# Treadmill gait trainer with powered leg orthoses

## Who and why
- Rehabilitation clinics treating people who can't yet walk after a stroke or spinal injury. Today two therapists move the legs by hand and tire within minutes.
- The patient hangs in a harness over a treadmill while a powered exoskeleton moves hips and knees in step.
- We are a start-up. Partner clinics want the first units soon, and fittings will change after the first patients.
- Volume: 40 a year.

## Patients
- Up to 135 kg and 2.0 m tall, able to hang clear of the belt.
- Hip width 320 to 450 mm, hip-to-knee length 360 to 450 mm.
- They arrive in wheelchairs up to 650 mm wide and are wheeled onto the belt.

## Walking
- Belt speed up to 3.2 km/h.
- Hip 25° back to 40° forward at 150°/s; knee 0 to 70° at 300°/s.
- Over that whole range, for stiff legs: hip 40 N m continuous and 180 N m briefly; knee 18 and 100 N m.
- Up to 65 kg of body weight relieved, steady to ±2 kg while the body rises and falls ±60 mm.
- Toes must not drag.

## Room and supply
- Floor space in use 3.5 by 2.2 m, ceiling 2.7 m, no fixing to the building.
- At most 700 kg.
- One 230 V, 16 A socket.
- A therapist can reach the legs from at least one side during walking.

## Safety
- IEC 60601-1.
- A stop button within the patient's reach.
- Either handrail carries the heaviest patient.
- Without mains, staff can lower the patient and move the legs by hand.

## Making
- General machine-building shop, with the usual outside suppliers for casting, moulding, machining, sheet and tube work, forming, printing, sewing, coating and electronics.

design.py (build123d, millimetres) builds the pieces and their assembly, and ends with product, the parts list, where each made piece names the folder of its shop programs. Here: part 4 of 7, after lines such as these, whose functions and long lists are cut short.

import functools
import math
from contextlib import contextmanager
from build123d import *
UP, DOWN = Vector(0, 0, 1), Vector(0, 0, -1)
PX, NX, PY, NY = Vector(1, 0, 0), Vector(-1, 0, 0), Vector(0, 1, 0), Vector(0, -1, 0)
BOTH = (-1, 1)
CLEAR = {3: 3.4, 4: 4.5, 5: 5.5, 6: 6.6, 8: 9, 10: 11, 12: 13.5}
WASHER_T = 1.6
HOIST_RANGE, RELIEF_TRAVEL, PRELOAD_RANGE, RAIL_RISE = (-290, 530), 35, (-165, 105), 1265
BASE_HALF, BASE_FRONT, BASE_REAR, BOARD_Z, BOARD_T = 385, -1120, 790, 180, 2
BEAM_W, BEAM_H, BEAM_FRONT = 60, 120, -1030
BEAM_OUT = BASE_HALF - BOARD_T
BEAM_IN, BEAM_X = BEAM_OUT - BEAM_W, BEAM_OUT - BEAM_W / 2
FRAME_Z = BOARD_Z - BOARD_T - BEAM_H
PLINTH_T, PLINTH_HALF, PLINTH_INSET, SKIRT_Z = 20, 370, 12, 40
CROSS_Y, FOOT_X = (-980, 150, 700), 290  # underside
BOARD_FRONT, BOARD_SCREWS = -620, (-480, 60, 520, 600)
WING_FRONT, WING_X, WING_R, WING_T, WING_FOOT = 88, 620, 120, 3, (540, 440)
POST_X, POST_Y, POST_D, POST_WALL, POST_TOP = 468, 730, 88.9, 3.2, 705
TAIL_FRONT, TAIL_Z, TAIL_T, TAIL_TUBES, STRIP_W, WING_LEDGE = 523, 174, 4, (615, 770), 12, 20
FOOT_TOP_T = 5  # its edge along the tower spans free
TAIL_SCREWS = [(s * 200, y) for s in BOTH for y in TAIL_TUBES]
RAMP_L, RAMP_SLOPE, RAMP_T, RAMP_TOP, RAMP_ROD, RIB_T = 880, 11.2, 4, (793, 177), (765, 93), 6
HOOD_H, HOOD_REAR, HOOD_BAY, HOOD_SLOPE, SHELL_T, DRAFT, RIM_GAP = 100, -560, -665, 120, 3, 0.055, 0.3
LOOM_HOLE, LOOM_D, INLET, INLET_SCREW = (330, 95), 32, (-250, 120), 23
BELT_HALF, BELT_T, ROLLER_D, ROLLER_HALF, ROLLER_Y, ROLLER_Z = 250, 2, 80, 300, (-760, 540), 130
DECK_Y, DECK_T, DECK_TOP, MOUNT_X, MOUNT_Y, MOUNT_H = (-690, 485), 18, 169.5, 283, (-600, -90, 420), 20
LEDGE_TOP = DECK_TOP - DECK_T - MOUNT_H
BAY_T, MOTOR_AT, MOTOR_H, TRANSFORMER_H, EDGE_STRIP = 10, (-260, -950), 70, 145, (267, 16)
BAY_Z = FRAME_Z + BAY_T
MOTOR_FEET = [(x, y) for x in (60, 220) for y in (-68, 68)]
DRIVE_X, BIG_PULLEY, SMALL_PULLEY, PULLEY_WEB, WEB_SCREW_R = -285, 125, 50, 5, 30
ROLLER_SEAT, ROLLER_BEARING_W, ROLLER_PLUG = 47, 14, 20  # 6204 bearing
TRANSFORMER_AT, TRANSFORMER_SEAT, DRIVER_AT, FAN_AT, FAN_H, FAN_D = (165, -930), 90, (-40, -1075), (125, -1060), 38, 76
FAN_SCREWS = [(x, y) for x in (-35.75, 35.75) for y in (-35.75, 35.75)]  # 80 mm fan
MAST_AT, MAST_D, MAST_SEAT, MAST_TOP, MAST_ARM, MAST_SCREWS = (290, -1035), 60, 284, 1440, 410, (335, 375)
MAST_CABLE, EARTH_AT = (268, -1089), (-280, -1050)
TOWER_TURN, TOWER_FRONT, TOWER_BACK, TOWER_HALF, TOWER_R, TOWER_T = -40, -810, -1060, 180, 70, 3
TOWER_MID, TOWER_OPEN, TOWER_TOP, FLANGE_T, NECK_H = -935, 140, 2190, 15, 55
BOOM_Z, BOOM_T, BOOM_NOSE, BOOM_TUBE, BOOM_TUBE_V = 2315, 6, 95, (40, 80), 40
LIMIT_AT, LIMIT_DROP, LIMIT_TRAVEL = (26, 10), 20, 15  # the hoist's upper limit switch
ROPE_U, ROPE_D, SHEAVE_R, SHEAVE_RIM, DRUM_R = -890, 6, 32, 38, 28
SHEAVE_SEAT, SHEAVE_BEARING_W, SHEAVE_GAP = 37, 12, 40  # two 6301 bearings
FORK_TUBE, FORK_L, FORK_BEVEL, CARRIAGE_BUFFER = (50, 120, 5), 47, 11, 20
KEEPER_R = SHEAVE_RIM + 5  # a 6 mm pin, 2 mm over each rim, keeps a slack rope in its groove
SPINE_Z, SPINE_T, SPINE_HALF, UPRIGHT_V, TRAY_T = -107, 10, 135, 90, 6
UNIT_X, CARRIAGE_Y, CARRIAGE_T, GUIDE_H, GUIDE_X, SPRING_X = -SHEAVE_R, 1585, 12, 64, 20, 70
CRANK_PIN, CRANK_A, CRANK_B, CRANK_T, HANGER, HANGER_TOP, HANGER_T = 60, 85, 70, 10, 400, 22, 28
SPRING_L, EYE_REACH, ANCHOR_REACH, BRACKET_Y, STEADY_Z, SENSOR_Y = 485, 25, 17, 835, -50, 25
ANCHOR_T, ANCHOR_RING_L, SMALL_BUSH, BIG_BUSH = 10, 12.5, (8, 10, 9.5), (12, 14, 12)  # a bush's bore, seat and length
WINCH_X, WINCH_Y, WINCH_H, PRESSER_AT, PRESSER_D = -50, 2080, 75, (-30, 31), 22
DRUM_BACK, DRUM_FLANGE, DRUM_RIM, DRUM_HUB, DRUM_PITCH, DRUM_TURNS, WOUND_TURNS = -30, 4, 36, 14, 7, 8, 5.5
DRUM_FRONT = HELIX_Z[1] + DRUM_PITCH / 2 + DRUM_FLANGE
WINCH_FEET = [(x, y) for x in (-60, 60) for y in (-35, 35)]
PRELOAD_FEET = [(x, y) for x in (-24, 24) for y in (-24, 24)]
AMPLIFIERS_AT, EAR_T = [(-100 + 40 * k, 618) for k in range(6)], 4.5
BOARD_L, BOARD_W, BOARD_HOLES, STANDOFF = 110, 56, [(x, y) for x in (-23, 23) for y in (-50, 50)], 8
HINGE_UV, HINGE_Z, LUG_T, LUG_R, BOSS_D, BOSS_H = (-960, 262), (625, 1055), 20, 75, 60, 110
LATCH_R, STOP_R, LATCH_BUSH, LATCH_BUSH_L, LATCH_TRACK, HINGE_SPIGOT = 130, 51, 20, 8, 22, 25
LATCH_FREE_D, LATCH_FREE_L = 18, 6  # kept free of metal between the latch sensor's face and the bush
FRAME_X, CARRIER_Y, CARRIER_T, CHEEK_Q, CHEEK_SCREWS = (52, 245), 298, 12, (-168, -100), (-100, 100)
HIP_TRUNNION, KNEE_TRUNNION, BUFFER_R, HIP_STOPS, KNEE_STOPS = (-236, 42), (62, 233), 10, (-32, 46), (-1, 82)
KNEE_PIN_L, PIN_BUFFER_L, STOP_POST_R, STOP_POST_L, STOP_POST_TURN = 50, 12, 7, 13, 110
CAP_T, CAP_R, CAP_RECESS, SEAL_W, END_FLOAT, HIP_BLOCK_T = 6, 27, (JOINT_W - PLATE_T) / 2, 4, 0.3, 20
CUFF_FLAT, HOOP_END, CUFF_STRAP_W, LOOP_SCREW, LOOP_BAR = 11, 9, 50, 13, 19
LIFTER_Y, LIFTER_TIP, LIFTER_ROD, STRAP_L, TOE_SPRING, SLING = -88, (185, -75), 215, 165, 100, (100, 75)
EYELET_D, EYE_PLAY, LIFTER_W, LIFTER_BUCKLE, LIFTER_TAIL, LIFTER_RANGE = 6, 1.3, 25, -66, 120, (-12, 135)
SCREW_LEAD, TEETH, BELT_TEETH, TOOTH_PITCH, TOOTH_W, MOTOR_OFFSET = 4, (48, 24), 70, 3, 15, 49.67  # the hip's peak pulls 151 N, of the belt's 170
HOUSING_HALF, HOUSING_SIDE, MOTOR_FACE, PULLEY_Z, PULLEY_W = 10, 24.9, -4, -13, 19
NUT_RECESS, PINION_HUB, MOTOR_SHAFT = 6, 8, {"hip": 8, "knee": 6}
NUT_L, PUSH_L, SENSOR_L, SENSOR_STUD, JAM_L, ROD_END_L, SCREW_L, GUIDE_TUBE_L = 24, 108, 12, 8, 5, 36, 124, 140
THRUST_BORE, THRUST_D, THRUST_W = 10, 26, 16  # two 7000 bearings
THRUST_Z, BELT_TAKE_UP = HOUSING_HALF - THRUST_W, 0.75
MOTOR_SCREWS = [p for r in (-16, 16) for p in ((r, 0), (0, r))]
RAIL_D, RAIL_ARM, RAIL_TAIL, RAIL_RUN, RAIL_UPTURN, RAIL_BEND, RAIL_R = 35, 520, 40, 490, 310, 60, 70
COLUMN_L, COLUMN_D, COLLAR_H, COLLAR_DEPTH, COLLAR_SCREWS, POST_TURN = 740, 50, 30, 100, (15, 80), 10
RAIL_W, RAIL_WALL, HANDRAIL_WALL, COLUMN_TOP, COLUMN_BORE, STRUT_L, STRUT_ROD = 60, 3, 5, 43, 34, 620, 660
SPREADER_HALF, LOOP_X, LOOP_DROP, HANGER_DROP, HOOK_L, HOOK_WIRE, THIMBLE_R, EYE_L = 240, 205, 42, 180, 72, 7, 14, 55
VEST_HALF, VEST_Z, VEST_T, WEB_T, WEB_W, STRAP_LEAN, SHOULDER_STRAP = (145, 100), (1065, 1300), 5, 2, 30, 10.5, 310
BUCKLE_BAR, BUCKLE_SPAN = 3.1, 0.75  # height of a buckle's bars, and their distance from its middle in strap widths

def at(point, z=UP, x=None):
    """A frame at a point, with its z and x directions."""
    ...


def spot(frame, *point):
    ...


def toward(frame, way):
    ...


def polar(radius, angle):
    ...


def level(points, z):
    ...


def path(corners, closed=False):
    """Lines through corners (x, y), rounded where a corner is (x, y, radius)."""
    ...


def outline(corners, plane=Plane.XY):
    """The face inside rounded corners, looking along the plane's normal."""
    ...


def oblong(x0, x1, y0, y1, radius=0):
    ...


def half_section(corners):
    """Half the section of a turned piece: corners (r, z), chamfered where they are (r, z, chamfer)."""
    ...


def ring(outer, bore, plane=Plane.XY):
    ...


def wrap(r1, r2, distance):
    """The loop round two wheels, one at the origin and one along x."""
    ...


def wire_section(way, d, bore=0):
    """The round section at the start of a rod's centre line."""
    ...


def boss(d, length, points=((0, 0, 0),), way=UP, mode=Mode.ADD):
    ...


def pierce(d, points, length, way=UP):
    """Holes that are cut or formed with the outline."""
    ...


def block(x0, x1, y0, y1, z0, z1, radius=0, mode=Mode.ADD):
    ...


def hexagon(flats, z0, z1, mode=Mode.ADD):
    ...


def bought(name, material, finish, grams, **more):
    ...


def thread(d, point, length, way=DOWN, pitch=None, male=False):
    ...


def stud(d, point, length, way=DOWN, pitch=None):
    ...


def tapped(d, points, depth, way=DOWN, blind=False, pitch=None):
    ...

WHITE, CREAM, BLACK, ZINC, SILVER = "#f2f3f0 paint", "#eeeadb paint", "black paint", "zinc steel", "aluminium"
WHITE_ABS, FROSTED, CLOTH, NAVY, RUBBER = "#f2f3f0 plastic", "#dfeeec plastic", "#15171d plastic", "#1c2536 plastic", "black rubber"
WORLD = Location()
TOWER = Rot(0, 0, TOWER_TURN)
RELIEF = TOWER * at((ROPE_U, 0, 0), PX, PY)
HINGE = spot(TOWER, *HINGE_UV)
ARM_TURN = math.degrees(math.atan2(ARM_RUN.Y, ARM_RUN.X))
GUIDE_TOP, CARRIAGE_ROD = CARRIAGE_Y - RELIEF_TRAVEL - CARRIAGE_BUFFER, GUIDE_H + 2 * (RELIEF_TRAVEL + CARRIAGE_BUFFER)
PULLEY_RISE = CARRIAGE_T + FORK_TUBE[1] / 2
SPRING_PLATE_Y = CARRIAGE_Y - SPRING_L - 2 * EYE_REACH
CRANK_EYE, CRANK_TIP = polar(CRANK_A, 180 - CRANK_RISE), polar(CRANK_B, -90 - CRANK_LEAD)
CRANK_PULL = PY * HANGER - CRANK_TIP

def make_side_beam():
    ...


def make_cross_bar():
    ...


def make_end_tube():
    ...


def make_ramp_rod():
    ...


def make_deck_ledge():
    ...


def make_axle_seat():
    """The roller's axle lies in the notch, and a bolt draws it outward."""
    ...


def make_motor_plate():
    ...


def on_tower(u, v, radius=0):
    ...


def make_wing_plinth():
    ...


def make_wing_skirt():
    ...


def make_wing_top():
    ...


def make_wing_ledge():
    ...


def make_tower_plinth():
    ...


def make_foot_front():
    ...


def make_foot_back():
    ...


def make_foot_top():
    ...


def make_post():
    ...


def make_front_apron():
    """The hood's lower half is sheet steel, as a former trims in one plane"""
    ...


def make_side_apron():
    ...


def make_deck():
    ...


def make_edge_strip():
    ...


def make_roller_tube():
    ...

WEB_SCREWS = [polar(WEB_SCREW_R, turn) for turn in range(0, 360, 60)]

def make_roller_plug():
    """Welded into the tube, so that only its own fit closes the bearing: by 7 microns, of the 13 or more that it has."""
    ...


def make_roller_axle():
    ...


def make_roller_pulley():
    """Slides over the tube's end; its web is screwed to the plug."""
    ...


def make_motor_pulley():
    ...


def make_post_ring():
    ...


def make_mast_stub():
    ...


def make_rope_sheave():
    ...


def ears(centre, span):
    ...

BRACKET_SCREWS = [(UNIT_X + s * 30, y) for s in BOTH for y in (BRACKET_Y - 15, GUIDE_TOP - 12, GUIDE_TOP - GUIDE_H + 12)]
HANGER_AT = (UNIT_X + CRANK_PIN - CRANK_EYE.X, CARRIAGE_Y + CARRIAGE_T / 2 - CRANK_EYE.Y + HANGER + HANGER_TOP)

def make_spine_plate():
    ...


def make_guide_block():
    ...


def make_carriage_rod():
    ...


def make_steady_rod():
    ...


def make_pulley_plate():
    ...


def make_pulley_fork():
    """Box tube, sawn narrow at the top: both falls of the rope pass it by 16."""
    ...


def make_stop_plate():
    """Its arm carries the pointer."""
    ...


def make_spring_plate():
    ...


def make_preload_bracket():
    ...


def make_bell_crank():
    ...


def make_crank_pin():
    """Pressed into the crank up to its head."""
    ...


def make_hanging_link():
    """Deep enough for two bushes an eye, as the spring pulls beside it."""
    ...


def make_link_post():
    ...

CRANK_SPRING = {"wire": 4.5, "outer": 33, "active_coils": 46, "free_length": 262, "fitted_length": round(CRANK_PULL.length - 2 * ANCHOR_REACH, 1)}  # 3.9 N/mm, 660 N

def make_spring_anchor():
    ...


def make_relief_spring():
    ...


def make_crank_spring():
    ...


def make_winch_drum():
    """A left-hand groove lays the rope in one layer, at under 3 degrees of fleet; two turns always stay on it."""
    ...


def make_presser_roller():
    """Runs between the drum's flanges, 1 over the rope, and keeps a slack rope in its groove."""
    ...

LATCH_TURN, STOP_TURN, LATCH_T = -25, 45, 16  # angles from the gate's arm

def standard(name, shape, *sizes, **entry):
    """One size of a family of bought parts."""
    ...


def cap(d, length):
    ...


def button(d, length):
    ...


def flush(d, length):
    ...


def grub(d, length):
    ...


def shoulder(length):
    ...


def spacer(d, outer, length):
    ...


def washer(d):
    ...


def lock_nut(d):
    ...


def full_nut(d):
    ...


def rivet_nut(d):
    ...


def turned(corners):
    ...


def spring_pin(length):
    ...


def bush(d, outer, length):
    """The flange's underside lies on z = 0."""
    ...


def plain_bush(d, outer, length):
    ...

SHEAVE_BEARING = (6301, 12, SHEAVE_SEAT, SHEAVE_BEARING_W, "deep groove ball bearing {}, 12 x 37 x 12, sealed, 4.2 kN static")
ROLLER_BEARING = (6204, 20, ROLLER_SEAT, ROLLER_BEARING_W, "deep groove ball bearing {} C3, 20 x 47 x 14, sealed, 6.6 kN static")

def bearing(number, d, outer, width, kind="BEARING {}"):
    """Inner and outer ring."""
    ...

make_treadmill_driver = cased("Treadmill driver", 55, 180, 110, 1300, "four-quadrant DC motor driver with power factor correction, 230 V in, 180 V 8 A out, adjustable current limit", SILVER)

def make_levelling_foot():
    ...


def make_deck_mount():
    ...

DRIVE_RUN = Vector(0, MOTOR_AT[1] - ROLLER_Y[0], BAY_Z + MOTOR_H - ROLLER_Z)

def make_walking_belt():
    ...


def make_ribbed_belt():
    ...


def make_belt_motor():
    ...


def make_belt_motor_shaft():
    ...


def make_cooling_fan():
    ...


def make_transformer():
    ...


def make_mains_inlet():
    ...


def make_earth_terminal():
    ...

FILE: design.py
@bought("hybrid motor connector, M20 x 1 panel thread, two 40 A contacts for 2.5 mm2 and 12 for signals, socket with its keyed plug", "brass", "chrome", 80)
def make_motor_connector():
    with BuildPart() as plug:
        revolve(half_section([(0, 0), (12, 0), (12, 3), (10, 3), (10, 8), (11.5, 8), (11.5, 26), (7.5, 40), (0, 40)]), Axis.Z)
        stud(20, (0, 0, 0), 10, pitch=1)
    return plug.part


@bought("ball knob 40 with M6 stud", "bakelite", "black plastic", 45)
def make_ball_knob():
    with BuildPart() as knob:
        boss(14, 20)
        with Locations((0, 0, 34)):
            Sphere(20)
        stud(6, (0, 0, 0), 12)
    return knob.part


@bought("knurled thumb screw M5 x 8, head 18", "PA6", "black plastic", 5)
def make_thumb_screw():
    with BuildPart() as knob:
        revolve(half_section([(0, 0), (5, 0), (5, 4), (9, 5), (9, 12, 1.5), (0, 12)]), Axis.Z)
        stud(5, (0, 0, 0), 8)
    return knob.part


@bought("hexagon standoff M3 x 8, male and female", "brass", "brass", 1.5)
def make_standoff():
    with BuildPart() as post:
        hexagon(5.5, 0, STANDOFF)
        stud(3, (0, 0, 0), 4)
        tapped(3, [(0, 0, STANDOFF)], 6)
    return post.part


@bought("hexagon standoff M6, male and female, cut to length", "steel", ZINC, 240)
def make_hood_post():
    height = BOARD_Z + HOOD_H - SHELL_T - BAY_Z
    with BuildPart() as post:
        hexagon(13, 0, height)
        stud(6, (0, 0, 0), 8)
        tapped(6, [(0, 0, height)], 14)
    return post.part


@bought("urethane buffer sleeve 12 x 20 x 40", "TPU", RUBBER, 10)
def make_buffer_sleeve():
    return turned([(5.85, -20), (10, -20), (10, 20), (5.85, 20)])


@bought("urethane buffer sleeve 8 x 20 x 12", "TPU", RUBBER, 4)
def make_pin_buffer():
    return turned([(3.85, 0), (BUFFER_R, 0), (BUFFER_R, PIN_BUFFER_L), (3.85, PIN_BUFFER_L)])


@bought("axial shaft seal RB 18 x 32 x 4, NBR", "rubber NBR", RUBBER, 4)
def make_face_seal():
    return turned([(8.6, 0), (16, 0, 0.5), (16, SEAL_W), (15, SEAL_W), (12, 2.5), (8.6, 2.5)])  # its lip runs on the bearing's outer ring


@bought("hardened locating bush for an index plunger, 12.1 x 20 x 8, with lead-in", "steel", "blackened steel", 13)
def make_latch_bush():
    return turned([(6.05, 0), (LATCH_BUSH / 2 + 0.012, 0, 0.5), (LATCH_BUSH / 2 + 0.012, LATCH_BUSH_L), (6.05, LATCH_BUSH_L, 1)])


@bought("compact linear ball bush 16 x 24 x 30, sealed, 890 N", "bearing steel", "bright steel", 28)
def make_ball_bush():
    return turned([(8.015, 0), (12.01, 0, 0.5), (12.01, 30, 0.5), (8.015, 30)])


@bought("spacer sleeve 12.2 x 17 x 8", "steel", ZINC, 7)
def make_sheave_spacer():
    length = SHEAVE_GAP / 2 - SHEAVE_BEARING_W
    return turned([(6.1, 0), (8.5, 0), (8.5, length), (6.1, length)])


@bought("hardened and ground inner ring IR 8 x 12 x 12.5", "bearing steel", "bright steel", 6)
def make_anchor_ring():
    return turned([(4.02, 0), (6, 0, 0.3), (6, ANCHOR_RING_L, 0.3), (4.02, ANCHOR_RING_L)])


@bought("urethane buffer ring 16 x 34 x 20, 3.5 kN at 8 mm", "TPU", RUBBER, 17)
def make_carriage_buffer():
    return turned([(7.85, 0), (17, 0, 1), (17, CARRIAGE_BUFFER, 1), (7.85, CARRIAGE_BUFFER)])


@bought("eye bolt DIN 580 M8", "steel", ZINC, 55)
def make_eye_bolt():
    with BuildPart() as eye:
        boss(20, 6)
        with Locations(at((0, 0, 18.5), PX)):
            Torus(14, 4)
        stud(8, (0, 0, 0), 13)
    return eye.part


WINCH = "worm gear motor 24 V 200 W, 14 rpm, 60 N m, with power-off brake, encoder and two limit switches"


@bought(WINCH, "aluminium", "grey paint", 5650)
def make_winch_motor():
    with BuildPart() as motor:
        block(-72, 72, -48, 48, 0, 8, 6)
        block(-48, 48, -48, 48, 8, WINCH_H, 12)
        boss(66, 150, [(14, -40, 40)], NY)
        pierce(18.1, [(0, 0, 35)], 40)
        pierce(CLEAR[8], WINCH_FEET, 8)
        tapped(6, level([PRESSER_AT], WINCH_H), 14)
    return motor.part


@bought(WINCH, "steel", "bright steel", 245)
def make_winch_shaft():
    with BuildPart() as shaft:
        boss(17.98, 128, [(0, 0, 35.1)])
        block(0, 11.5, -2.98, 2.98, 85, 162)
    return shaft.part


PRELOAD = "lead screw gear motor 24 V 60 W, Tr16 x 4, 2 kN, 8 mm/s, self-locking, with encoder"


@bought(PRELOAD, "aluminium", "grey paint", 1500)
def make_preload_motor():
    with BuildPart() as motor:
        block(-32, 32, -32, 32, -55, 0, 5)
        boss(44, 115, [(25, 0, -28)], PX)
        pierce(16.1, [(0, 0, -30)], 30)
        tapped(6, PRELOAD_FEET, 14)
    return motor.part


@bought(PRELOAD, "steel", "bright steel", 620)
def make_preload_screw():
    with BuildPart() as screw:
        boss(16, 70, [(0, 0, -29.9)])
        stud(16, (0, 0, 35), 340, UP, 4)
    return screw.part


def flanged_nut(d, lead, body, length, span, screw):
    with BuildPart() as nut:
        boss(body, length)
        boss(2 * span + 2 * screw + 2, 8, way=DOWN)
        pierce(CLEAR[screw], [(s * span, 0) for s in BOTH], 8, DOWN)
        pierce(d, [(0, 0, -8)], length + 8)
        thread(d, (0, 0, length), length + 8, DOWN, lead)
    return nut.part


@bought(PRELOAD, "bronze", "bronze", 160)
def make_preload_nut():
    return flanged_nut(16, 4, 24, 25, 18, 5)


SPINDLE, SPINDLE_LEAD = "lead screw Tr12 x 3 with bronze flange nut, ends machined", 3


@bought(SPINDLE, "steel", "blackened steel", 180)
def make_width_screw():
    span = FRAME_X[1] - FRAME_X[0]
    with BuildPart() as screw:
        boss(8, span + 66, [(0, 0, -10)])
        stud(12, (0, 0, 1.1), span - 2.2, UP, SPINDLE_LEAD)
        block(3, 5, -4, 4, span + 34, span + 57, mode=Mode.SUBTRACT)
    return screw.part


@bought(SPINDLE, "bronze", "bronze", 70)
def make_width_nut():
    return flanged_nut(12, SPINDLE_LEAD, 18, 13, 14, 4)


@bought("spoked handwheel 110 with revolving handle, bore 8", "PA6", "black plastic", 190)
def make_handwheel():
    with BuildPart() as wheel:
        revolve(outline(oblong(37, 55, 18, 36, 6), Plane.XZ), Axis.Z)
        boss(26, 32)
        for turn in (60, 180, 300):
            with Locations(Rot(0, 0, turn) * Pos(24, 0, 27)):
                Box(32, 14, 5)
        boss(5, 4, level([polar(46, 180)], 34))
        boss(16, 52, level([polar(46, 180)], 37))
        pierce(8, [(0, 0)], 32)
        tapped(5, [(13, 0, 10)], 10, NX)
    return wheel.part


def plunger(d, pin, travel, length, rests=True):
    """Body and pin of an index plunger; the hexagon seats on z = 0, and the pin is out. A latch has no rest position, and a tapered tip."""
    play, kind = (0.02, "precision index plunger") if pin > 10 else (0.04, "index plunger")
    family, taper = ("Plunger", 0.5) if rests else ("Latch plunger", 2)

    def body():
        with BuildPart() as part:
            hexagon(d + 2, 0, 7)
            stud(d, (0, 0, 0), length, pitch=1.5)
            pierce(pin + play, [(0, 0, -length)], length + 7)
        return part.part

    knob = [(0, -length - travel), ((pin - play) / 2, -length - travel, taper), ((pin - play) / 2, 7), (0.6 * d, 7), (0.6 * d, 17), (d, 20), (d, 27, 2), (0, 27)]
    name = f"{kind} M{d}x1.5 x {length}, pin {pin}, travel {travel}, {'with rest position' if rests else 'tapered tip, spring return without rest position'}"
    return [standard(f"{family} body M{d}" + f" pin {pin}" * (pin > 10), body, bought=name, material="steel", finish=ZINC, grams=d * length / 9),
            standard(f"{family} pin {pin}", turned, knob, bought=name, material="steel", finish="black plastic", grams=d * length / 9)]


def lever_shape(d, length):
    with BuildPart() as lever:
        boss(2.2 * d, 4 * d)
        extrude(outline([(0, 2.4 * d), (8 * d, 4.2 * d, 2), (8 * d, 5.6 * d, 2), (0, 3.9 * d)], Plane.XZ), 0.75 * d, both=True)
        stud(d, (0, 0, 0), length)
    return lever.part


def hand_lever(d, length):
    return standard(f"Clamping lever M{d}x{length}", lever_shape, d, length, bought=f"adjustable clamping lever M{d} x {length}, zinc", material="zinc", finish=BLACK, grams=d * d)


GAS_SPRING = "gas spring with eyes 14/28, stroke 200, length 522, 1650 N at mid stroke"


@bought(GAS_SPRING, "steel", BLACK, 480)
def make_gas_spring_tube():
    with BuildPart() as tube:
        boss(28, 270, [(0, 0, 30)])
        block(-6, 6, -7, 7, 0, 30)
        boss(22, 14, [(0, -7, 0)], PY)
        pierce(10.1, [(0, -7, 0)], 14, PY)
        pierce(14.1, [(0, 0, 50)], 260)
    return tube.part


@bought(GAS_SPRING, "steel", "chrome", 350)
def make_gas_spring_rod():
    with BuildPart() as rod:
        boss(13.98, 260, [(0, 0, 8)])
        boss(22, 14, [(0, -7, 0)], PY)
        pierce(10.1, [(0, -7, 0)], 14, PY)
    return rod.part


RAIL_STRUT = "gas spring 10/22 with extension, stroke 500, M8 stud and M6 thread, 130 N"  # carries a handrail's weight


@bought(RAIL_STRUT, "steel", BLACK, 480)
def make_rail_strut_tube():
    with BuildPart() as tube:
        boss(22, STRUT_L, way=DOWN)
        pierce(10.1, [(0, 0, -20)], STRUT_L, DOWN)
        tapped(6, [(0, 0, 0)], 14)
    return tube.part


@bought(RAIL_STRUT, "steel", "chrome", 410)
def make_rail_strut_rod():
    with BuildPart() as rod:
        boss(9.98, STRUT_ROD)
        hexagon(13, 0, 8)
        stud(8, (0, 0, 0), 10)
    return rod.part


BALL_SCREW = f"ball screw and nut 12 x 4, thread {SCREW_L} long, 8.8 kN, nut with wipers and an M20 x 1 nose"


@bought(BALL_SCREW, "bearing steel", "bright steel", 110)
def make_ball_screw():
    with BuildPart() as screw:
        stud(12, (0, 0, HOUSING_HALF), SCREW_L, UP, SCREW_LEAD)
        boss(THRUST_BORE, THRUST_W - 0.5, [(0, 0, HOUSING_HALF)], DOWN)
        boss(8, 34, [(0, 0, -24)])
        stud(8, (0, 0, -24), 12)
        block(3.5, 5, -4, 4, -36, -6, mode=Mode.SUBTRACT)
    return screw.part


@bought(BALL_SCREW, "bearing steel", "grey steel", 80)
def make_ball_nut():
    with BuildPart() as nut:
        boss(23.9, NUT_L)
        stud(20, (0, 0, NUT_L), 10, UP, 1)
        pierce(12.1, [(0, 0)], NUT_L + 10)
        thread(12, (0, 0, 0), NUT_L + 10, UP, SCREW_LEAD)
    return nut.part


@bought("in-line force sensor 5 kN, strain gauge bridge, M8 studs, spanner flats", "stainless steel", "stainless steel", 40)
def make_force_sensor():
    with BuildPart() as sensor:
        boss(20, SENSOR_L)
        for s in BOTH:
            block(-10, 10, s * 8.5, s * 10, SENSOR_L - 5, SENSOR_L, mode=Mode.SUBTRACT)
        stud(8, (0, 0, 0), SENSOR_STUD)
        stud(8, (0, 0, SENSOR_L), JAM_L + 11, UP)
    return sensor.part


@bought("rod end M8, female, bore 8, 10 kN", "steel", ZINC, 45)
def make_rod_end():
    with BuildPart() as end:
        boss(24, 9, [(0, -4.5, 0)], PY)
        boss(11, 12, [(0, -6, 0)], PY)
        boss(11.5, ROD_END_L - 10, [(0, 0, -ROD_END_L)])
        hexagon(14, -ROD_END_L, 5 - ROD_END_L)
        pierce(8.04, [(0, -6, 0)], 12, PY)
        tapped(8, [(0, 0, -ROD_END_L)], 16, UP)
    return end.part


def joint_motor(joint):
    """Case and rotor; the face that bears lies on z = 0, and the shaft points down."""
    d, length, grams, name = {"hip": (50, 126, 1150, "brushed DC motor 50 mm, 36 V 200 W, 5680 rpm, 9500 at most, 0.405 N m, with encoder"),
                              "knee": (40, 90, 500, "brushed DC motor 40 mm, 24 V 150 W, 6930 rpm, 12000 at most, 0.177 N m, with encoder")}[joint]
    r, end = MOTOR_SHAFT[joint] / 2, PULLEY_Z - PULLEY_W - PINION_HUB - MOTOR_FACE

    def case():
        with BuildPart() as part:
            revolve(half_section([(r + 0.03, -2), (7.7, -2), (7.7, 0), (d / 2, 0, 0.5), (d / 2, length - 18, 1), (15, length - 18), (15, length, 1), (0, length),
                                  (0, length - 24), (d / 2 - 7, length - 24), (d / 2 - 7, 10), (r + 0.03, 10)]), Axis.Z)
            tapped(3, MOTOR_SCREWS, 6, UP)
        return part.part

    def rotor():
        with BuildPart() as part:
            boss(2 * r, 12 - end, [(0, 0, end)])
            boss(d - 15, length - 34.2, [(0, 0, 10.1)])
            block(r - 1, r, -r, r, end, -8, mode=Mode.SUBTRACT)
        return part.part

    return [standard(f"{joint.title()} motor", case, bought=name, material="steel", finish=BLACK, grams=0.75 * grams),
            standard(f"{joint.title()} motor rotor", rotor, bought=name, material="steel", finish="bright steel", grams=0.25 * grams)]


def pitch_radius(teeth):
    return teeth * TOOTH_PITCH / (2 * math.pi)


def toothed_pulley(teeth):
    r = pitch_radius(teeth) - 0.38
    boss(2 * r, PULLEY_W)
    pierce(2.3, [polar(r - 0.15, 360 * k / teeth) for k in range(teeth)], PULLEY_W)
    boss(2 * r + 4.6, 1.2, [(0, 0, 0), (0, 0, PULLEY_W - 1.2)])


@bought(f"timing pulley HTD 3M, {TEETH[0]} teeth, {TOOTH_W} mm belt, bore 8 with a flat, recessed for its nut", "aluminium", SILVER, 78)
def make_screw_pulley():
    with BuildPart() as pulley:
        toothed_pulley(TEETH[0])
        boss(15, PULLEY_W + THRUST_Z - PULLEY_Z)
        pierce(8.02, [(0, 0)], 30)
        block(3.52, 5, -3, 3, 0, PULLEY_W)
        pierce(22, [(0, 0)], NUT_RECESS)
    return pulley.part


def pinion_shape(bore):
    r = bore / 2
    with BuildPart() as pulley:
        toothed_pulley(TEETH[1])
        boss(20, PINION_HUB, way=DOWN)
        pierce(bore, [(0, 0, -PINION_HUB)], PULLEY_W + PINION_HUB)
        block(r - 1, r + 1, -r, r, -PINION_HUB, PULLEY_W)
        block(-10, 0, -0.5, 0.5, -PINION_HUB, 0, mode=Mode.SUBTRACT)
        block(-10, 0, -10, 10, -0.8, 0, mode=Mode.SUBTRACT)
        boss(3, 10, [(-6.5, -5, -4.5)], PY)  # the screw across the slit
        boss(5.5, 3, [(-6.5, 5, -4.5)], PY)
    return pulley.part


def pinion_pulley(joint):
    """Its slit hub clamps the motor's shaft, and its bore has the shaft's flat all along."""
    return standard(f"{joint.title()} pinion pulley", pinion_shape, MOTOR_SHAFT[joint], material="steel", finish="blackened steel", grams=68,
                    bought=f"timing pulley HTD 3M, {TEETH[1]} teeth, {TOOTH_W} mm belt, steel, slit clamp hub with its screw, D bore {MOTOR_SHAFT[joint]}, 5 N m")


BELT_LEAN = math.degrees(math.asin((pitch_radius(TEETH[0]) - pitch_radius(TEETH[1])) / MOTOR_OFFSET))


@bought(f"timing belt round-tooth 3 mm, {TOOTH_W} wide, endless, {BELT_TEETH * TOOTH_PITCH} long, {BELT_TEETH} teeth", "rubber", RUBBER, 8, flexible=True)
def make_timing_belt():
    radii = [pitch_radius(n) for n in TEETH]
    line, inside = wrap(*radii, MOTOR_OFFSET), []
    for k in range(BELT_TEETH):
        for along, depth in ((-0.9, 0.34), (-0.35, 1.4), (0.35, 1.4), (0.9, 0.34)):
            t = (k + along / TOOTH_PITCH) / BELT_TEETH % 1
            inside.append(line @ t + UP.cross(line % t) * depth)
    with BuildPart() as belt:
        extrude(Face(wrap(radii[0] + 0.8, radii[1] + 0.8, MOTOR_OFFSET), [Wire.make_polygon(inside)]), TOOTH_W / 2, both=True)
    return belt.part


POTENTIOMETER = "conductive plastic potentiometer 5 k, 22 mm, M10 x 0.75 bush, 6 mm shaft"


@bought(POTENTIOMETER, "aluminium", "#27508f plastic", 14)
def make_potentiometer():
    with BuildPart() as case:
        boss(22, 12)
        stud(10, (0, 0, 0), 3.5, pitch=0.75)
        pierce(6.1, [(0, 0, -4)], 12)
    return case.part


@bought(POTENTIOMETER, "stainless steel", "bright steel", 5)
def make_potentiometer_shaft():
    return turned([(0, -14), (3, -14, 0.5), (3, 7.9), (0, 7.9)])


@bought("elastic coupling sleeve 6 x 9 x 10, push fit", "TPU", RUBBER, 0.5)
def make_coupling_sleeve():
    return turned([(2.95, 0), (4.55, 0, 0.4), (4.55, 10), (2.95, 10, 0.5)])


@bought("extension spring 2 x 18 x 85, crossed eyes, 1.2 N/mm", "stainless steel", "stainless steel", 37)
def make_toe_spring():
    length = TOE_SPRING - 2 * EYE_PLAY
    with BuildPart() as spring:
        coils = [(9 - 0.7 * (k % 2), -11.5 - (length - 23) * k / 60) for k in range(61)]
        revolve(half_section([(0, -11.5), *coils, (0, 11.5 - length), (0, 13 - length), (7, 13 - length), (7, -13), (0, -13)]), Axis.Z)
        with Locations(at((0, 0, -6), PY), at((0, 0, 6 - length), PX)):
            Torus(6, 1)
        pierce(3, [(4, 4, -10)], 5, DOWN)
    return spring.part


@bought("rolled eyelet 5 mm, for webbing of 2", "brass", "chrome", 0.4)
def make_eyelet():
    r, h = EYELET_D / 2, WEB_T / 2
    return turned([(2.5, -h - 0.4), (4.5, -h - 0.4), (4.5, -h), (r, -h), (r, h), (4.5, h), (4.5, h + 0.4), (2.5, h + 0.4)])


@bought("locking carabiner for webbing 7 x 80, 22 kN", "stainless steel", "chrome", 65)
def make_carabiner():
    line = path(oblong(-WEB_W / 2 - 9, WEB_W / 2 + 9, -HOOK_L, 0, 9), True)
    with BuildPart() as hook:
        sweep(wire_section(line, HOOK_WIRE), line)
    return hook.part


@bought("strap loop for 50 mm webbing, on a screw-on plate, 2 kN", "stainless steel", "chrome", 30)
def make_cuff_loop():
    half = CUFF_STRAP_W / 2 + 1
    with BuildPart() as loop:
        block(-7, LOOP_BAR + 2, -half - 4, half + 4, 0, 3, 3)
        block(8, LOOP_BAR + 3, -half, half, 0, 3, mode=Mode.SUBTRACT)
        boss(4, 2 * half + 2, [(LOOP_BAR, -half - 1, 2)], PY)
        pierce(CLEAR[4], ears((0, 0), LOOP_SCREW), 3)
    return loop.part


def buckle_shape(w):
    span = BUCKLE_SPAN * w
    with BuildPart() as body:
        block(-span - 4, span + 4, -w / 2 - 4, w / 2 + 4, 0, 9, 2)
        for s in BOTH:
            block(-0.2 * w, 0.25 * w, s * w / 2 - 5, s * w / 2 + 5, 0, 9, 0.5, Mode.SUBTRACT)
            block(s * w / 2, s * w, -w / 2 - 0.5, w / 2 + 0.5, 0, 9, mode=Mode.SUBTRACT)
            boss(2 * BUCKLE_BAR - 0.04, w + 4, [(s * span, -w / 2 - 2, BUCKLE_BAR)], PY)
    return body.part


def buckle(w):
    return standard(f"Buckle {w}", buckle_shape, w, bought=f"adjustable quick-release harness buckle for {w} mm webbing, self-locking", material="aluminium", finish="#39434d paint", grams=w * w // 36)


def collar_shape(d):
    with BuildPart() as ring_:
        extrude(ring(d + 14, d), 10)
        block(0, d, -0.5, 0.5, 0, 10, mode=Mode.SUBTRACT)
        boss(4, 12, [(d / 2 + 3.5, -6, 5)], PY)
        boss(6.5, 6, [(d / 2 + 3.5, 5, 5)], PY)
    return ring_.part


def collar(d):
    return standard(f"Clamp collar {d}", collar_shape, d, bought=f"slit shaft clamp collar {d} with its screw", material="aluminium", finish=SILVER, grams=d)


def grommet(hole):
    """For a wall of 3, whose outside lies on z = 0."""
    r = hole / 2
    corners = [(r - 2, -5), (r + 1, -5, 0.8), (r + 1, -3), (r, -3), (r, 0), (r + 3, 0), (r + 3, 2, 1), (r - 2, 2)]
    return standard(f"Grommet {hole}", turned, corners, bought=f"open grommet for a {hole} mm hole", material="rubber", finish=RUBBER, grams=hole // 8)


@bought("closed grommet for an 18 mm hole", "rubber", RUBBER, 2)
def make_blind_grommet():
    return turned([(0, 0), (7, 0), (7, -5), (10.5, -5, 1), (10.5, -3), (9, -3), (9, 0), (12, 0), (12, 2, 1), (0, 2)])


@bought("cable saddle 28 x 24, one screw, snap lid", "PA6", "white plastic", 7)
def make_cable_saddle():
    with BuildPart() as saddle:
        block(-22, 6, -8, 8, 0, 5, 3)
        block(-6, 6, -16, 16, 0, 29)
        block(-6, 6, -14, 14, 5, 27, mode=Mode.SUBTRACT)
        pierce(CLEAR[5], [(-14, 0)], 5)
    return saddle.part


@bought("optical distance sensor M12 x 1 x 30, analogue and switching outputs, 24 V", "brass", "chrome", 18)
def make_position_sensor():
    with BuildPart() as sensor:
        hexagon(14, 0, 4)
        boss(10, 10)
        stud(12, (0, 0, 0), 19.5, pitch=1)
    return sensor.part


@bought("fail-safe inductive sensor M12 x 1, flush, 2 mm, two monitored outputs, PL d, 24 V, with its lock nut", "brass", "chrome", 30)
def make_latch_sensor():
    with BuildPart() as sensor:
        hexagon(17, 0, 4)
        boss(12, 45)
        stud(12, (0, 0, 0), LUG_T - LATCH_BUSH_L - LATCH_FREE_L, pitch=1)
    return sensor.part


LIMIT_SWITCH = f"safety limit switch, M12 x 1 neck, plunger with {LIMIT_TRAVEL} mm of travel and spring return, two positive-opening contacts, 24 V"


@bought(LIMIT_SWITCH, "brass", "chrome", 35)
def make_limit_switch():
    with BuildPart() as switch:
        hexagon(14, 0, 4)
        boss(13, 36)
        stud(12, (0, 0, 0), BOOM_T - 0.5, pitch=1)
        pierce(7.1, [(0, 0, -BOOM_T)], BOOM_T + 28)
    return switch.part


@bought(LIMIT_SWITCH, "stainless steel", "blackened steel", 10)
def make_limit_plunger():
    tip = -BOOM_T - LIMIT_DROP
    return turned([(0, tip), (3.5, tip, 1.5), (3.5, 28 - LIMIT_TRAVEL), (0, 28 - LIMIT_TRAVEL)])


@bought("optical distance sensor, angled head, M12 x 1.5 neck, 24 V", "PC", "black plastic", 14)
def make_foot_sensor():
    with BuildPart() as sensor:
        extrude(outline([(-12, 0), (12, 0), (12, 18, 2), (2, 18, 2), (-12, 3)], Plane.YZ), 11, both=True)
        stud(12, (0, 0, 0), 12, pitch=1.5)
    return sensor.part


STOP_BUTTON = "emergency stop station with tube clamp, 40 mm head, twist release, 2 NC"


def rail_clamp(x0, x1, y0, y1, width):
    with BuildPart() as case:
        boss(RAIL_D + 12, width)
        block(x0, x1, y0, y1, 0, width, 6)
        pierce(RAIL_D, [(0, 0)], width)
    return case.part


@bought(STOP_BUTTON, "PC", "#41505a plastic", 170)
def make_stop_station():
    with BuildPart() as case:
        add(rail_clamp(18, 68, -27, 27, 54))
        pierce(22.1, [(68, 0, 27)], 20, NX)
    return case.part


@bought(STOP_BUTTON, "PC", "#d0203a plastic", 25)
def make_stop_button():
    return turned([(0, -15), (11, -15), (11, 10), (20, 12), (20, 22, 4), (0, 22)])


@bought("hand-held confirmation switch with rail clip, 24 V", "PC", "#d0203a plastic", 80)
def make_hand_switch():
    return rail_clamp(18, 70, -15, 15, 30)


# ---------------------------------------------------------------- putting it together
PLACES, BODIES, STEPS = {}, {"frame": []}, [[]]
JOINS, JOINTS, STOPS, LOOPS, COUPLES, DRIVES, SPRINGS, SLINGS, CABLES, TOOLS = ([] for _ in range(10))


def numbers(vector):
    return [round(v, 5) + 0 for v in vector]


def copy(make, body, place):
    name = make.sheet["name"]
    PLACES.setdefault(name, []).append(place)
    BODIES.setdefault(body, []).append(f"{name}-{len(PLACES[name])}")
    return BODIES[body][-1]


def step(names, way, travel):
    """way: the direction that they come from, or the word for what has no way in."""
    STEPS[-1].append({"put": names, **({"in_place": way} if isinstance(way, str) else {"from": numbers(way), "travel": travel})})


def by_way_of(*moves):
    """The last step takes these moves, from its place outward."""
    STEPS[-1][-1] = {"put": STEPS[-1][-1]["put"], "path": [numbers(move) for move in moves]}


def put(make, body, places, way=None, travel=120, **joins):
    """One step of the order. Without a way, a piece comes along its own z; joins name what it is fixed to."""
    several = isinstance(places, list)
    places = places if several else [places]
    names = [copy(make, body, place) for place in places]
    step(names, toward(places[0], UP) if way is None else way, travel)
    for kind, others in joins.items():
        JOINS.extend([name, other, kind] for name in names for other in ([others] if isinstance(others, str) else others))
    return names if several else names[0]


def unit(makes, bodies, places, way=None, travel=120):
    """The parts of one bought unit."""
    places = places if isinstance(places, list) else [places] * len(makes)
    names = [copy(*part) for part in zip(makes, bodies, places)]
    step(names, toward(places[0], UP) if way is None else way, travel)
    return names


def screws(make, body, frame, points, way=UP, travel=60):
    """Screws whose heads face that way, in the frame's coordinates."""
    return put(make, body, [frame * at(p, way) for p in points], travel=travel)


def rivet_nuts(d, wall, frame, points, way=UP, body="frame"):
    put(rivet_nut(d), body, [frame * at(p, way) for p in points], travel=30, crimp=wall)


@contextmanager
def group(name, way, travel):
    """What is built aside, and then brought in as one."""
    STEPS.append([])
    yield
    steps = STEPS.pop()
    STEPS[-1].append({"group": name, "steps": steps})
    step(["@" + name], way, travel)


def joint(name, kind, on, moves, frame, axis=UP, **more):
    JOINTS.append({"name": name, "type": kind, "on": on, "moves": moves, "at": numbers(frame.position), "axis": numbers(toward(frame, axis)), **more})


def loop(first, second, frame, axis=UP):
    LOOPS.append({"between": [first, second], "at": numbers(frame.position), "axis": numbers(toward(frame, axis))})


def stops(name, span, low, high=None):
    STOPS.extend({"joint": name, "at": end, "between": pair} for end, pair in zip(span, (low, high or low)))


def relative(span, pose):
    return [span[0] - pose, span[1] - pose]


SMALL_PLUNGER, BIG_PLUNGER, FINE_PLUNGER = (12, 6, 6, 12), (20, 10, 16, 28), (20, 12, 9, 22)  # thread, pin, travel, length
GATE_PLUNGER = (20, 12, 15, 26, False)


def fit_plunger(name, on, frame, size=SMALL_PLUNGER):
    body, pin = unit(plunger(*size), [on, name], frame, travel=size[2] + size[3] + 3)
    joint(name, "slide", on, name, frame, range=[0, size[2]], holds_by=[body, pin])
    return pin


def fit_board(make, body, frame):
    screws(make_standoff, body, frame, BOARD_HOLES)
    put(make, body, frame * Pos(0, 0, STANDOFF))
    screws(cap(3, 6), body, frame, level(BOARD_HOLES, STANDOFF + 1.6))


def fit_earth(place):
    """An earth lead's own screw, on a masked spot."""
    put(make_earth_terminal, "frame", place, travel=30)
    screws(button(6, 10), "frame", place, [(0, 0, 1)], travel=30)


def post_frame(o, z):
    """On a post's axis; x points inward, turned so that the outer plunger clears the tower."""
    return at((-o * POST_X, POST_Y, z), UP, polar(o, -o * POST_TURN))

def build_base():
    F = "frame"
    beam_z, plinth_z = FRAME_Z + BEAM_H / 2, FRAME_Z - PLINTH_T
    right = put(make_side_beam, F, Pos(-BEAM_X, 0, beam_z))
    bars = put(make_cross_bar, F, [Pos(0, y, plinth_z) for y in CROSS_Y], DOWN, weld=right)  # all frames are MIG welded
    tubes = put(make_end_tube, F, [Pos(0, y, TAIL_Z - 15) for y in TAIL_TUBES], weld=right)
    rod = put(make_ramp_rod, F, at((0, *RAMP_ROD), PX), weld=right)
    bay = put(make_motor_plate, F, Pos(0, 0, FRAME_Z), travel=200, weld=bars[0])
    left = put(make_side_beam, F, Pos(BEAM_X, 0, beam_z), PX, weld=bars + tubes + [rod])
    for s, beam, top_t in ((-1, right, FOOT_TOP_T), (1, left, WING_T)):
        put(make_deck_ledge, F, [at((s * MOUNT_X, y, LEDGE_TOP - 10), UP, PX * s) for y in MOUNT_Y], weld=beam)
        put(make_axle_seat, F, [at((s * (BEAM_IN - 7.5), y, ROLLER_Z), PX * e, PY * e) for e, y in zip(BOTH, ROLLER_Y)], UP, weld=beam)
        put(make_wing_ledge, F, Pos(s * (BEAM_OUT + WING_LEDGE / 2), 0, BOARD_Z - top_t - WING_LEDGE / 2), PX * s, weld=beam)
        put(make_side_apron, F, at((s * (BEAM_OUT + BOARD_T / 2), 0, 0), PX, PY), PX * s, weld=beam)
    put(make_mast_stub, F, Pos(*MAST_AT, BAY_Z) * Rot(0, 0, -90), travel=200, weld=bay)
    put(make_front_apron, F, Pos(0, 0, SKIRT_Z), NY, 600, weld=[left, right])
    plinth = put(make_wing_plinth, F, Pos(0, 0, plinth_z), PX, weld=[left] + bars[1:])
    post = put(make_post, F, post_frame(-1, FRAME_Z), weld=plinth)
    skirt = put(make_wing_skirt, F, Pos(0, 0, FRAME_Z), PX, 300, weld=left)
    wing = put(make_wing_top, F, Pos(0, 0, BOARD_Z - WING_T), travel=600, weld=[skirt, post])
    plinth = put(make_tower_plinth, F, Pos(0, 0, plinth_z), NX, weld=[right] + bars[1:])
    post = put(make_post, F, post_frame(1, FRAME_Z), weld=plinth)
    front = put(make_foot_front, F, TOWER * at((TOWER_FRONT + 0.5, WING_T - TOWER_HALF, FRAME_Z), NY), UP, 200, weld=right)
    back = put(make_foot_back, F, Pos(0, 0, FRAME_Z), travel=700, weld=right)
    foot = put(make_foot_top, F, Pos(0, 0, BOARD_Z - FOOT_TOP_T), travel=600, weld=[front, back, post])
    for s, top in zip(BOTH, (foot, wing)):
        put(make_post_ring, F, Pos(s * POST_X, POST_Y, BOARD_Z), travel=600, rests=top)
    for s, beam in ((-1, right), (1, left)):
        rivet_nuts(5, beam, WORLD, [(s * BEAM_X, y, BOARD_Z - BOARD_T) for y in BOARD_SCREWS])
    for k, tube in enumerate(tubes):
        rivet_nuts(4, tube, WORLD, level(TAIL_SCREWS[k::2], TAIL_Z))
    put(grommet(LOOM_D), F, at((-BEAM_OUT, *LOOM_HOLE), NX), travel=500, snap=right)
    feet = [(s * FOOT_X, y) for s in BOTH for y in (CROSS_Y[0], CROSS_Y[-1])] + [WING_FOOT, on_tower(TOWER_MID, 0)]
    screws(full_nut(12), F, WORLD, level(feet, plinth_z), DOWN, 20)
    put(make_levelling_foot, F, [Pos(p) for p in level(feet, 0)], DOWN)


def build_treadmill():
    F = "frame"
    put(make_deck_mount, F, [Pos(s * MOUNT_X, y, LEDGE_TOP) for s in BOTH for y in MOUNT_Y])
    tubes = []
    with group("belt set", UP, 800):
        deck = put(make_deck, F, Pos(0, 0, DECK_TOP - DECK_T))
        belt = put(make_walking_belt, F, at((0, ROLLER_Y[0], ROLLER_Z), PX, PY), travel=700)
        for name, y in zip(("belt", "rear roller"), ROLLER_Y):
            centre = at((0, y, ROLLER_Z), NX)
            body = "front roller" if name == "belt" else name
            with group(body, NX, 700):
                tubes.append(put(make_roller_tube, body, centre))
                ends = [at((s * ROLLER_HALF, y, ROLLER_Z), PX * s) for s in BOTH]
                plugs = [put(make_roller_plug, body, end * Pos(0, 0, -ROLLER_PLUG), weld=tubes[-1]) for end in ends]
                put(make_roller_axle, F, centre, PX, 700)
                for end, plug in zip(ends, plugs):
                    JOINS.append([unit(bearing(*ROLLER_BEARING), [F, body], end * Pos(0, 0, -ROLLER_BEARING_W))[1], plug, "press"])
                if name == "belt":
                    wheel = put(make_roller_pulley, body, at((DRIVE_X, y, ROLLER_Z), NX))
                    screws(flush(5, 16), body, ends[0], level(WEB_SCREWS, PULLEY_WEB))
            joint(name, "hinge", F, body, centre)
    screws(flush(6, 25), F, WORLD, [(s * MOUNT_X, y, DECK_TOP) for s in BOTH for y in MOUNT_Y])
    put(make_edge_strip, F, [Pos(s * EDGE_STRIP[0], 0, DECK_TOP) for s in BOTH], glue=deck)
    for e, y in zip(BOTH, ROLLER_Y):
        screws(cap(8, 60), F, WORLD, [(s * (BEAM_IN - 7.5), y + e * 45, ROLLER_Z) for s in BOTH], PY * e, 70)
    shaft_at, foot = at((*MOTOR_AT, BAY_Z + MOTOR_H), NX, UP), Pos(*MOTOR_AT, BAY_Z)
    with group("belt drive", UP, 400):
        motor = unit([make_belt_motor, make_belt_motor_shaft], [F, "belt rotor"], [foot, shaft_at])
        seat = shaft_at * Pos(0, 0, MOTOR_AT[0] - DRIVE_X)
        pinion = put(make_motor_pulley, "belt rotor", seat)
        screws(grub(6, 10), "belt rotor", seat, [(22, 0, 22)], PX)
    screws(washer(8), F, foot, level(MOTOR_FEET, 8))
    screws(cap(8, 18), F, foot, level(MOTOR_FEET, 8 + WASHER_T))
    ribbed = put(make_ribbed_belt, F, at((DRIVE_X, ROLLER_Y[0], ROLLER_Z), PX, DRIVE_RUN), "wound")  # endless, it goes in with the roller
    joint("belt rotor", "hinge", F, "belt rotor", shaft_at)
    COUPLES.append({"follows": "rear roller", "drive": "belt", "between": tubes[::-1], "belt": belt})
    COUPLES.append({"follows": "belt rotor", "drive": "belt", "between": [pinion, wheel], "belt": ribbed})
    DRIVES.append({"joint": "belt", "by": motor, "rated": 40, "peak": 60, "speed": 1275})  # 3.2 km/h; the driver's limit of 7 A holds it to 37
    put(make_transformer, F, Pos(*TRANSFORMER_AT, BAY_Z), travel=400)
    screws(cap(8, 100), F, WORLD, [(*TRANSFORMER_AT, BAY_Z + TRANSFORMER_SEAT)], travel=180)
    fit_case(make_treadmill_driver, Pos(*DRIVER_AT, BAY_Z) * Rot(0, 0, 90), [(0, 0)], 96)
    put(make_cooling_fan, F, Pos(*FAN_AT, BAY_Z), travel=300)
    screws(cap(4, 45), F, Pos(*FAN_AT, BAY_Z), level(FAN_SCREWS, FAN_H))
    fit_earth(Pos(*EARTH_AT, BAY_Z))
    inlet = at((INLET[0], BASE_FRONT, INLET[1]), NY)
    put(make_mains_inlet, F, inlet)
    screws(cap(3, 10), F, inlet, [(s * INLET_SCREW, 0, 3) for s in BOTH])
    screws(lock_nut(3), F, inlet, [(s * INLET_SCREW, 0, -BOARD_T) for s in BOTH], DOWN, 25)


def fit_case(make, frame, centres, span, length=10, moves=()):
    put(make, "frame", [frame * Pos(*c) for c in centres], travel=200)
    if moves:
        by_way_of(*moves)
    screws(button(4, length), "frame", frame, level([p for c in centres for p in ears(c, span)], EAR_T))


def fit_sheave(name, on, frame, way, half, bolt):
    """A rope pulley between two walls whose outer faces lie half from its middle."""
    with group(name, way, 150):
        sheave = put(make_rope_sheave, name, frame)
        for z in (-SHEAVE_BEARING_W, 0):
            JOINS.append([unit(bearing(*SHEAVE_BEARING), [on, name], frame * Pos(0, 0, z))[1], sheave, "press"])  # M7, with retaining compound
        for s in BOTH:
            put(make_sheave_spacer, on, frame * at((0, 0, s * SHEAVE_BEARING_W), UP * s))
    screws(cap(12, bolt), on, frame, [(0, 0, half)], travel=bolt + 20)
    screws(lock_nut(12), on, frame, [(0, 0, -half)], DOWN, 25)
    joint(name, "hinge", on, name, frame)


def fit_spring(make, first, second, place, length, way):
    SPRINGS.append({"copy": put(make, first, place, way), "from": [first, numbers(place.position)], "to": [second, numbers(spot(place, 0, 0, length))]})


def relief_level(y):
    return RELIEF * at((UNIT_X, y, 0), PY, PX)


CARRIAGE_SENSOR = relief_level(GUIDE_TOP - GUIDE_H) * at((0, SENSOR_Y, 0), DOWN)
GATE_ARM = Pos(HINGE + UP * (HINGE_Z[1] + 21.1)) * Rot(0, 0, ARM_TURN)  # the upper arm's underside
GATE_SENSOR = at(HINGE + polar(LATCH_R, ARM_TURN + LATCH_TURN) + UP * (HINGE_Z[1] - LUG_T), DOWN)  # sees the pin's tip once that stands through the bush


def build_relief():
    F, C, P = "frame", "carriage", "spring plate"
    out, back = toward(RELIEF, UP), SPINE_Z - SPINE_T
    top, low, bracket = relief_level(CARRIAGE_Y), relief_level(SPRING_PLATE_Y), relief_level(BRACKET_Y - 30)
    rods, foot = [(s * GUIDE_X, 0) for s in BOTH], -CARRIAGE_ROD
    guide = put(make_guide_block, F, relief_level(GUIDE_TOP - GUIDE_H))
    for s in BOTH:
        put(make_ball_bush, F, [relief_level(GUIDE_TOP - GUIDE_H / 2) * at((*p, 0), UP * s) for p in rods], press=guide)
    put(make_position_sensor, F, CARRIAGE_SENSOR)
    for point in rods:
        rod = put(make_carriage_rod, C, top * Pos(*point, foot), travel=160)  # the bushes hold it in line while its screws are tightened
        buffers = [put(make_carriage_buffer, C, top * Pos(*point, z), way, press=rod) for z, way in ((-CARRIAGE_BUFFER, UP), (foot, DOWN))]
    with group("carriage", UP, 200):
        put(make_pulley_plate, C, top)
        put(make_eye_bolt, C, [top * at((s * SPRING_X, 0, 0), DOWN) for s in BOTH])
    fork = put(make_pulley_fork, C, top * Pos(0, 0, PULLEY_RISE))
    screws(cap(8, 30), C, top, level(rods, CARRIAGE_T + FORK_TUBE[2]), travel=160)
    put(make_stop_plate, C, top * Pos(0, 0, foot - 8), DOWN)
    screws(cap(8, 20), C, top, level(rods, foot - 8), DOWN)
    with group("preload", DOWN, 300):
        put(make_preload_bracket, F, bracket)
        motor = unit([make_preload_motor, make_preload_screw], [F, "preload screw"], bracket, DOWN, 450)
        screws(flush(6, 40), F, bracket, level(PRELOAD_FEET, 30))
        steady = put(make_steady_rod, F, bracket * Pos(0, -STEADY_Z, 30), travel=400)
        ends = [put(collar(20), F, low * Pos(0, -STEADY_Z, PRELOAD_RANGE[0] - 35), travel=650, clamp=steady)]
        screws(cap(8, 45), F, bracket, [(0, -STEADY_Z, 0)], DOWN, 100)
        with group("spring plate", UP, 500):
            seat = put(make_spring_plate, P, low * Pos(0, 0, -25))
            put(plain_bush(20, 23, 25), P, low * Pos(0, -STEADY_Z, -25), press=seat)
            nut = put(make_preload_nut, P, low * Pos(0, 0, -25), DOWN)
            screws(cap(5, 20), P, low, [(s * 18, 0, -33) for s in BOTH], DOWN)
            put(make_eye_bolt, P, [low * Pos(s * SPRING_X, 0) for s in BOTH])
        ends.append(put(collar(20), F, low * Pos(0, -STEADY_Z, PRELOAD_RANGE[1]), travel=400, clamp=steady))
    screws(cap(8, 80), F, relief_level(GUIDE_TOP), [(0, -STEADY_Z, 0)], travel=250)
    fit_sheave("moving pulley", C, top * at((0, 0, PULLEY_RISE), NY), toward(RELIEF, PX), FORK_TUBE[0] / 2, 70)
    put(spring_pin(50), C, top * at((0, FORK_TUBE[0] / 2, PULLEY_RISE - KEEPER_R), NY), press=fork)
    put(make_spine_plate, F, RELIEF * Pos(0, 0, back), -out)
    put(make_link_post, F, RELIEF * Pos(*HANGER_AT, SPINE_Z))
    screws(cap(8, 25), F, RELIEF, level(BRACKET_SCREWS, back), DOWN)
    screws(flush(8, 30), F, RELIEF, level([HANGER_AT], back), DOWN)
    for s in BOTH:
        fit_spring(make_relief_spring, P, C, low * Pos(s * SPRING_X, 0, EYE_REACH), SPRING_L, out)
    pivot = RELIEF * Pos(HANGER_AT[0], HANGER_AT[1] - HANGER - HANGER_TOP, 20)
    with group("compensator", out, 60):
        link = put(make_hanging_link, "hanging link", pivot * Pos(0, 0, 9 - HANGER_T))
        for z, way in ((9, UP), (9 - HANGER_T, DOWN)):
            put(bush(*SMALL_BUSH), "hanging link", pivot * at((0, HANGER + HANGER_TOP, z), way), press=link)
            put(bush(*BIG_BUSH), "hanging link", pivot * at((0, 0, z), way), press=link)
        with group("bell crank", out, 60):
            crank = put(make_bell_crank, "bell crank", pivot * Pos(0, 0, 10.1))
            put(make_crank_pin, "bell crank", pivot * Pos(0, 0, 10.1), press=crank)
            put(plain_bush(*SMALL_BUSH[:2], CRANK_T), "bell crank", pivot * Pos(CRANK_EYE + UP * 10.1), press=crank)
        screws(spacer(6, 18, 2), "bell crank", pivot, [(0, 0, 7.8 - HANGER_T)], DOWN)
        screws(button(6, 12), "bell crank", pivot, [(0, 0, 5.8 - HANGER_T)], DOWN)
    screws(shoulder(30), F, pivot, [(0, HANGER + HANGER_TOP, -20.1)])
    screws(shoulder(10), C, pivot, level([CRANK_EYE], 10))
    for body, foot, way, height, bolt in (("hanging link", (0, HANGER, 9), DOWN, 24, 60), ("bell crank", CRANK_TIP + UP * (10.1 + CRANK_T), UP, 13, 35)):
        post = pivot * at(foot, UP, CRANK_PULL.cross(way))  # a broad sleeve, clamped tight, takes the spring's moment; the anchor's bush swings on a hard ring
        put(spacer(8, 22, height), body, post)
        put(make_anchor_ring, body, post * Pos(0, 0, height))
        eye = post * Pos(0, 0, height + (ANCHOR_RING_L - ANCHOR_T) / 2)
        with group(f"{body} anchor", out, 60):
            anchor = put(make_spring_anchor, body, eye)
            put(bush(*BIG_BUSH), body, eye * Pos(0, 0, ANCHOR_T), press=anchor)
        screws(washer(8), body, post, [(0, 0, height + ANCHOR_RING_L)])
        screws(cap(8, bolt), body, post, [(0, 0, height + ANCHOR_RING_L + WASHER_T)])
    hook = CRANK_TIP + CRANK_PULL.normalized() * ANCHOR_REACH + UP * 39
    fit_spring(make_crank_spring, "bell crank", "hanging link", pivot * at(hook, CRANK_PULL, UP), CRANK_SPRING["fitted_length"], out)
    drum_at = RELIEF * Pos(WINCH_X, WINCH_Y)
    winch = unit([make_winch_motor, make_winch_shaft], [F, "drum"], drum_at * Pos(0, 0, SPINE_Z), travel=220)
    screws(cap(8, 16), F, drum_at, level(WINCH_FEET, SPINE_Z + 8))
    drum = put(make_winch_drum, "drum", drum_at)
    screws(grub(6, 10), "drum", drum_at, [(21.5, 0, DRUM_FRONT + DRUM_HUB / 2)], PX, 30)
    presser = drum_at * Pos(*PRESSER_AT)
    put(make_presser_roller, "presser roller", presser, UP)
    screws(shoulder(80), F, presser, [(0, 0, SPINE_Z + WINCH_H)], travel=120)
    joint("presser roller", "hinge", F, "presser roller", presser)
    span = [-RELIEF_TRAVEL, RELIEF_TRAVEL]
    joint("relief", "slide", F, C, top, range=span, holds_by="load")  # the rope moves the harness twice as far, and turns the pulleys
    stops("relief", span, *[[buffer, guide] for buffer in buffers])
    joint("hanging link", "hinge", F, "hanging link", pivot * Pos(0, HANGER + HANGER_TOP, 5))
    joint("bell crank", "hinge", "hanging link", "bell crank", pivot * Pos(0, 0, 13))
    loop("bell crank", C, pivot * Pos(CRANK_EYE + UP * 13))
    joint("preload", "slide", F, P, low, range=list(PRELOAD_RANGE), holds_by=[nut, motor[1]])
    stops("preload", PRELOAD_RANGE, *[[seat, end] for end in ends])
    joint("preload screw", "hinge", F, "preload screw", bracket)
    joint("winch", "hinge", F, "drum", drum_at, range=[round(math.degrees(v / DRUM_R)) for v in HOIST_RANGE])
    COUPLES.append({"follows": "preload screw", "drive": "preload", "ratio": -90, "between": [motor[1], nut], "unit": True})
    COUPLES.append({"follows": "hoist", "drive": "winch", "ratio": math.radians(DRUM_R), "drum": drum})
    DRIVES.append({"joint": "preload", "by": motor, "rated": 2000, "peak": 3000, "speed": 8, "brake": True})
    DRIVES.append({"joint": "winch", "by": winch, "rated": 60, "peak": 120, "speed": 84, "brake": True})  # 41 mm/s


def tower_side(u, z):
    return TOWER * at((u, -TOWER_HALF, z), NY)
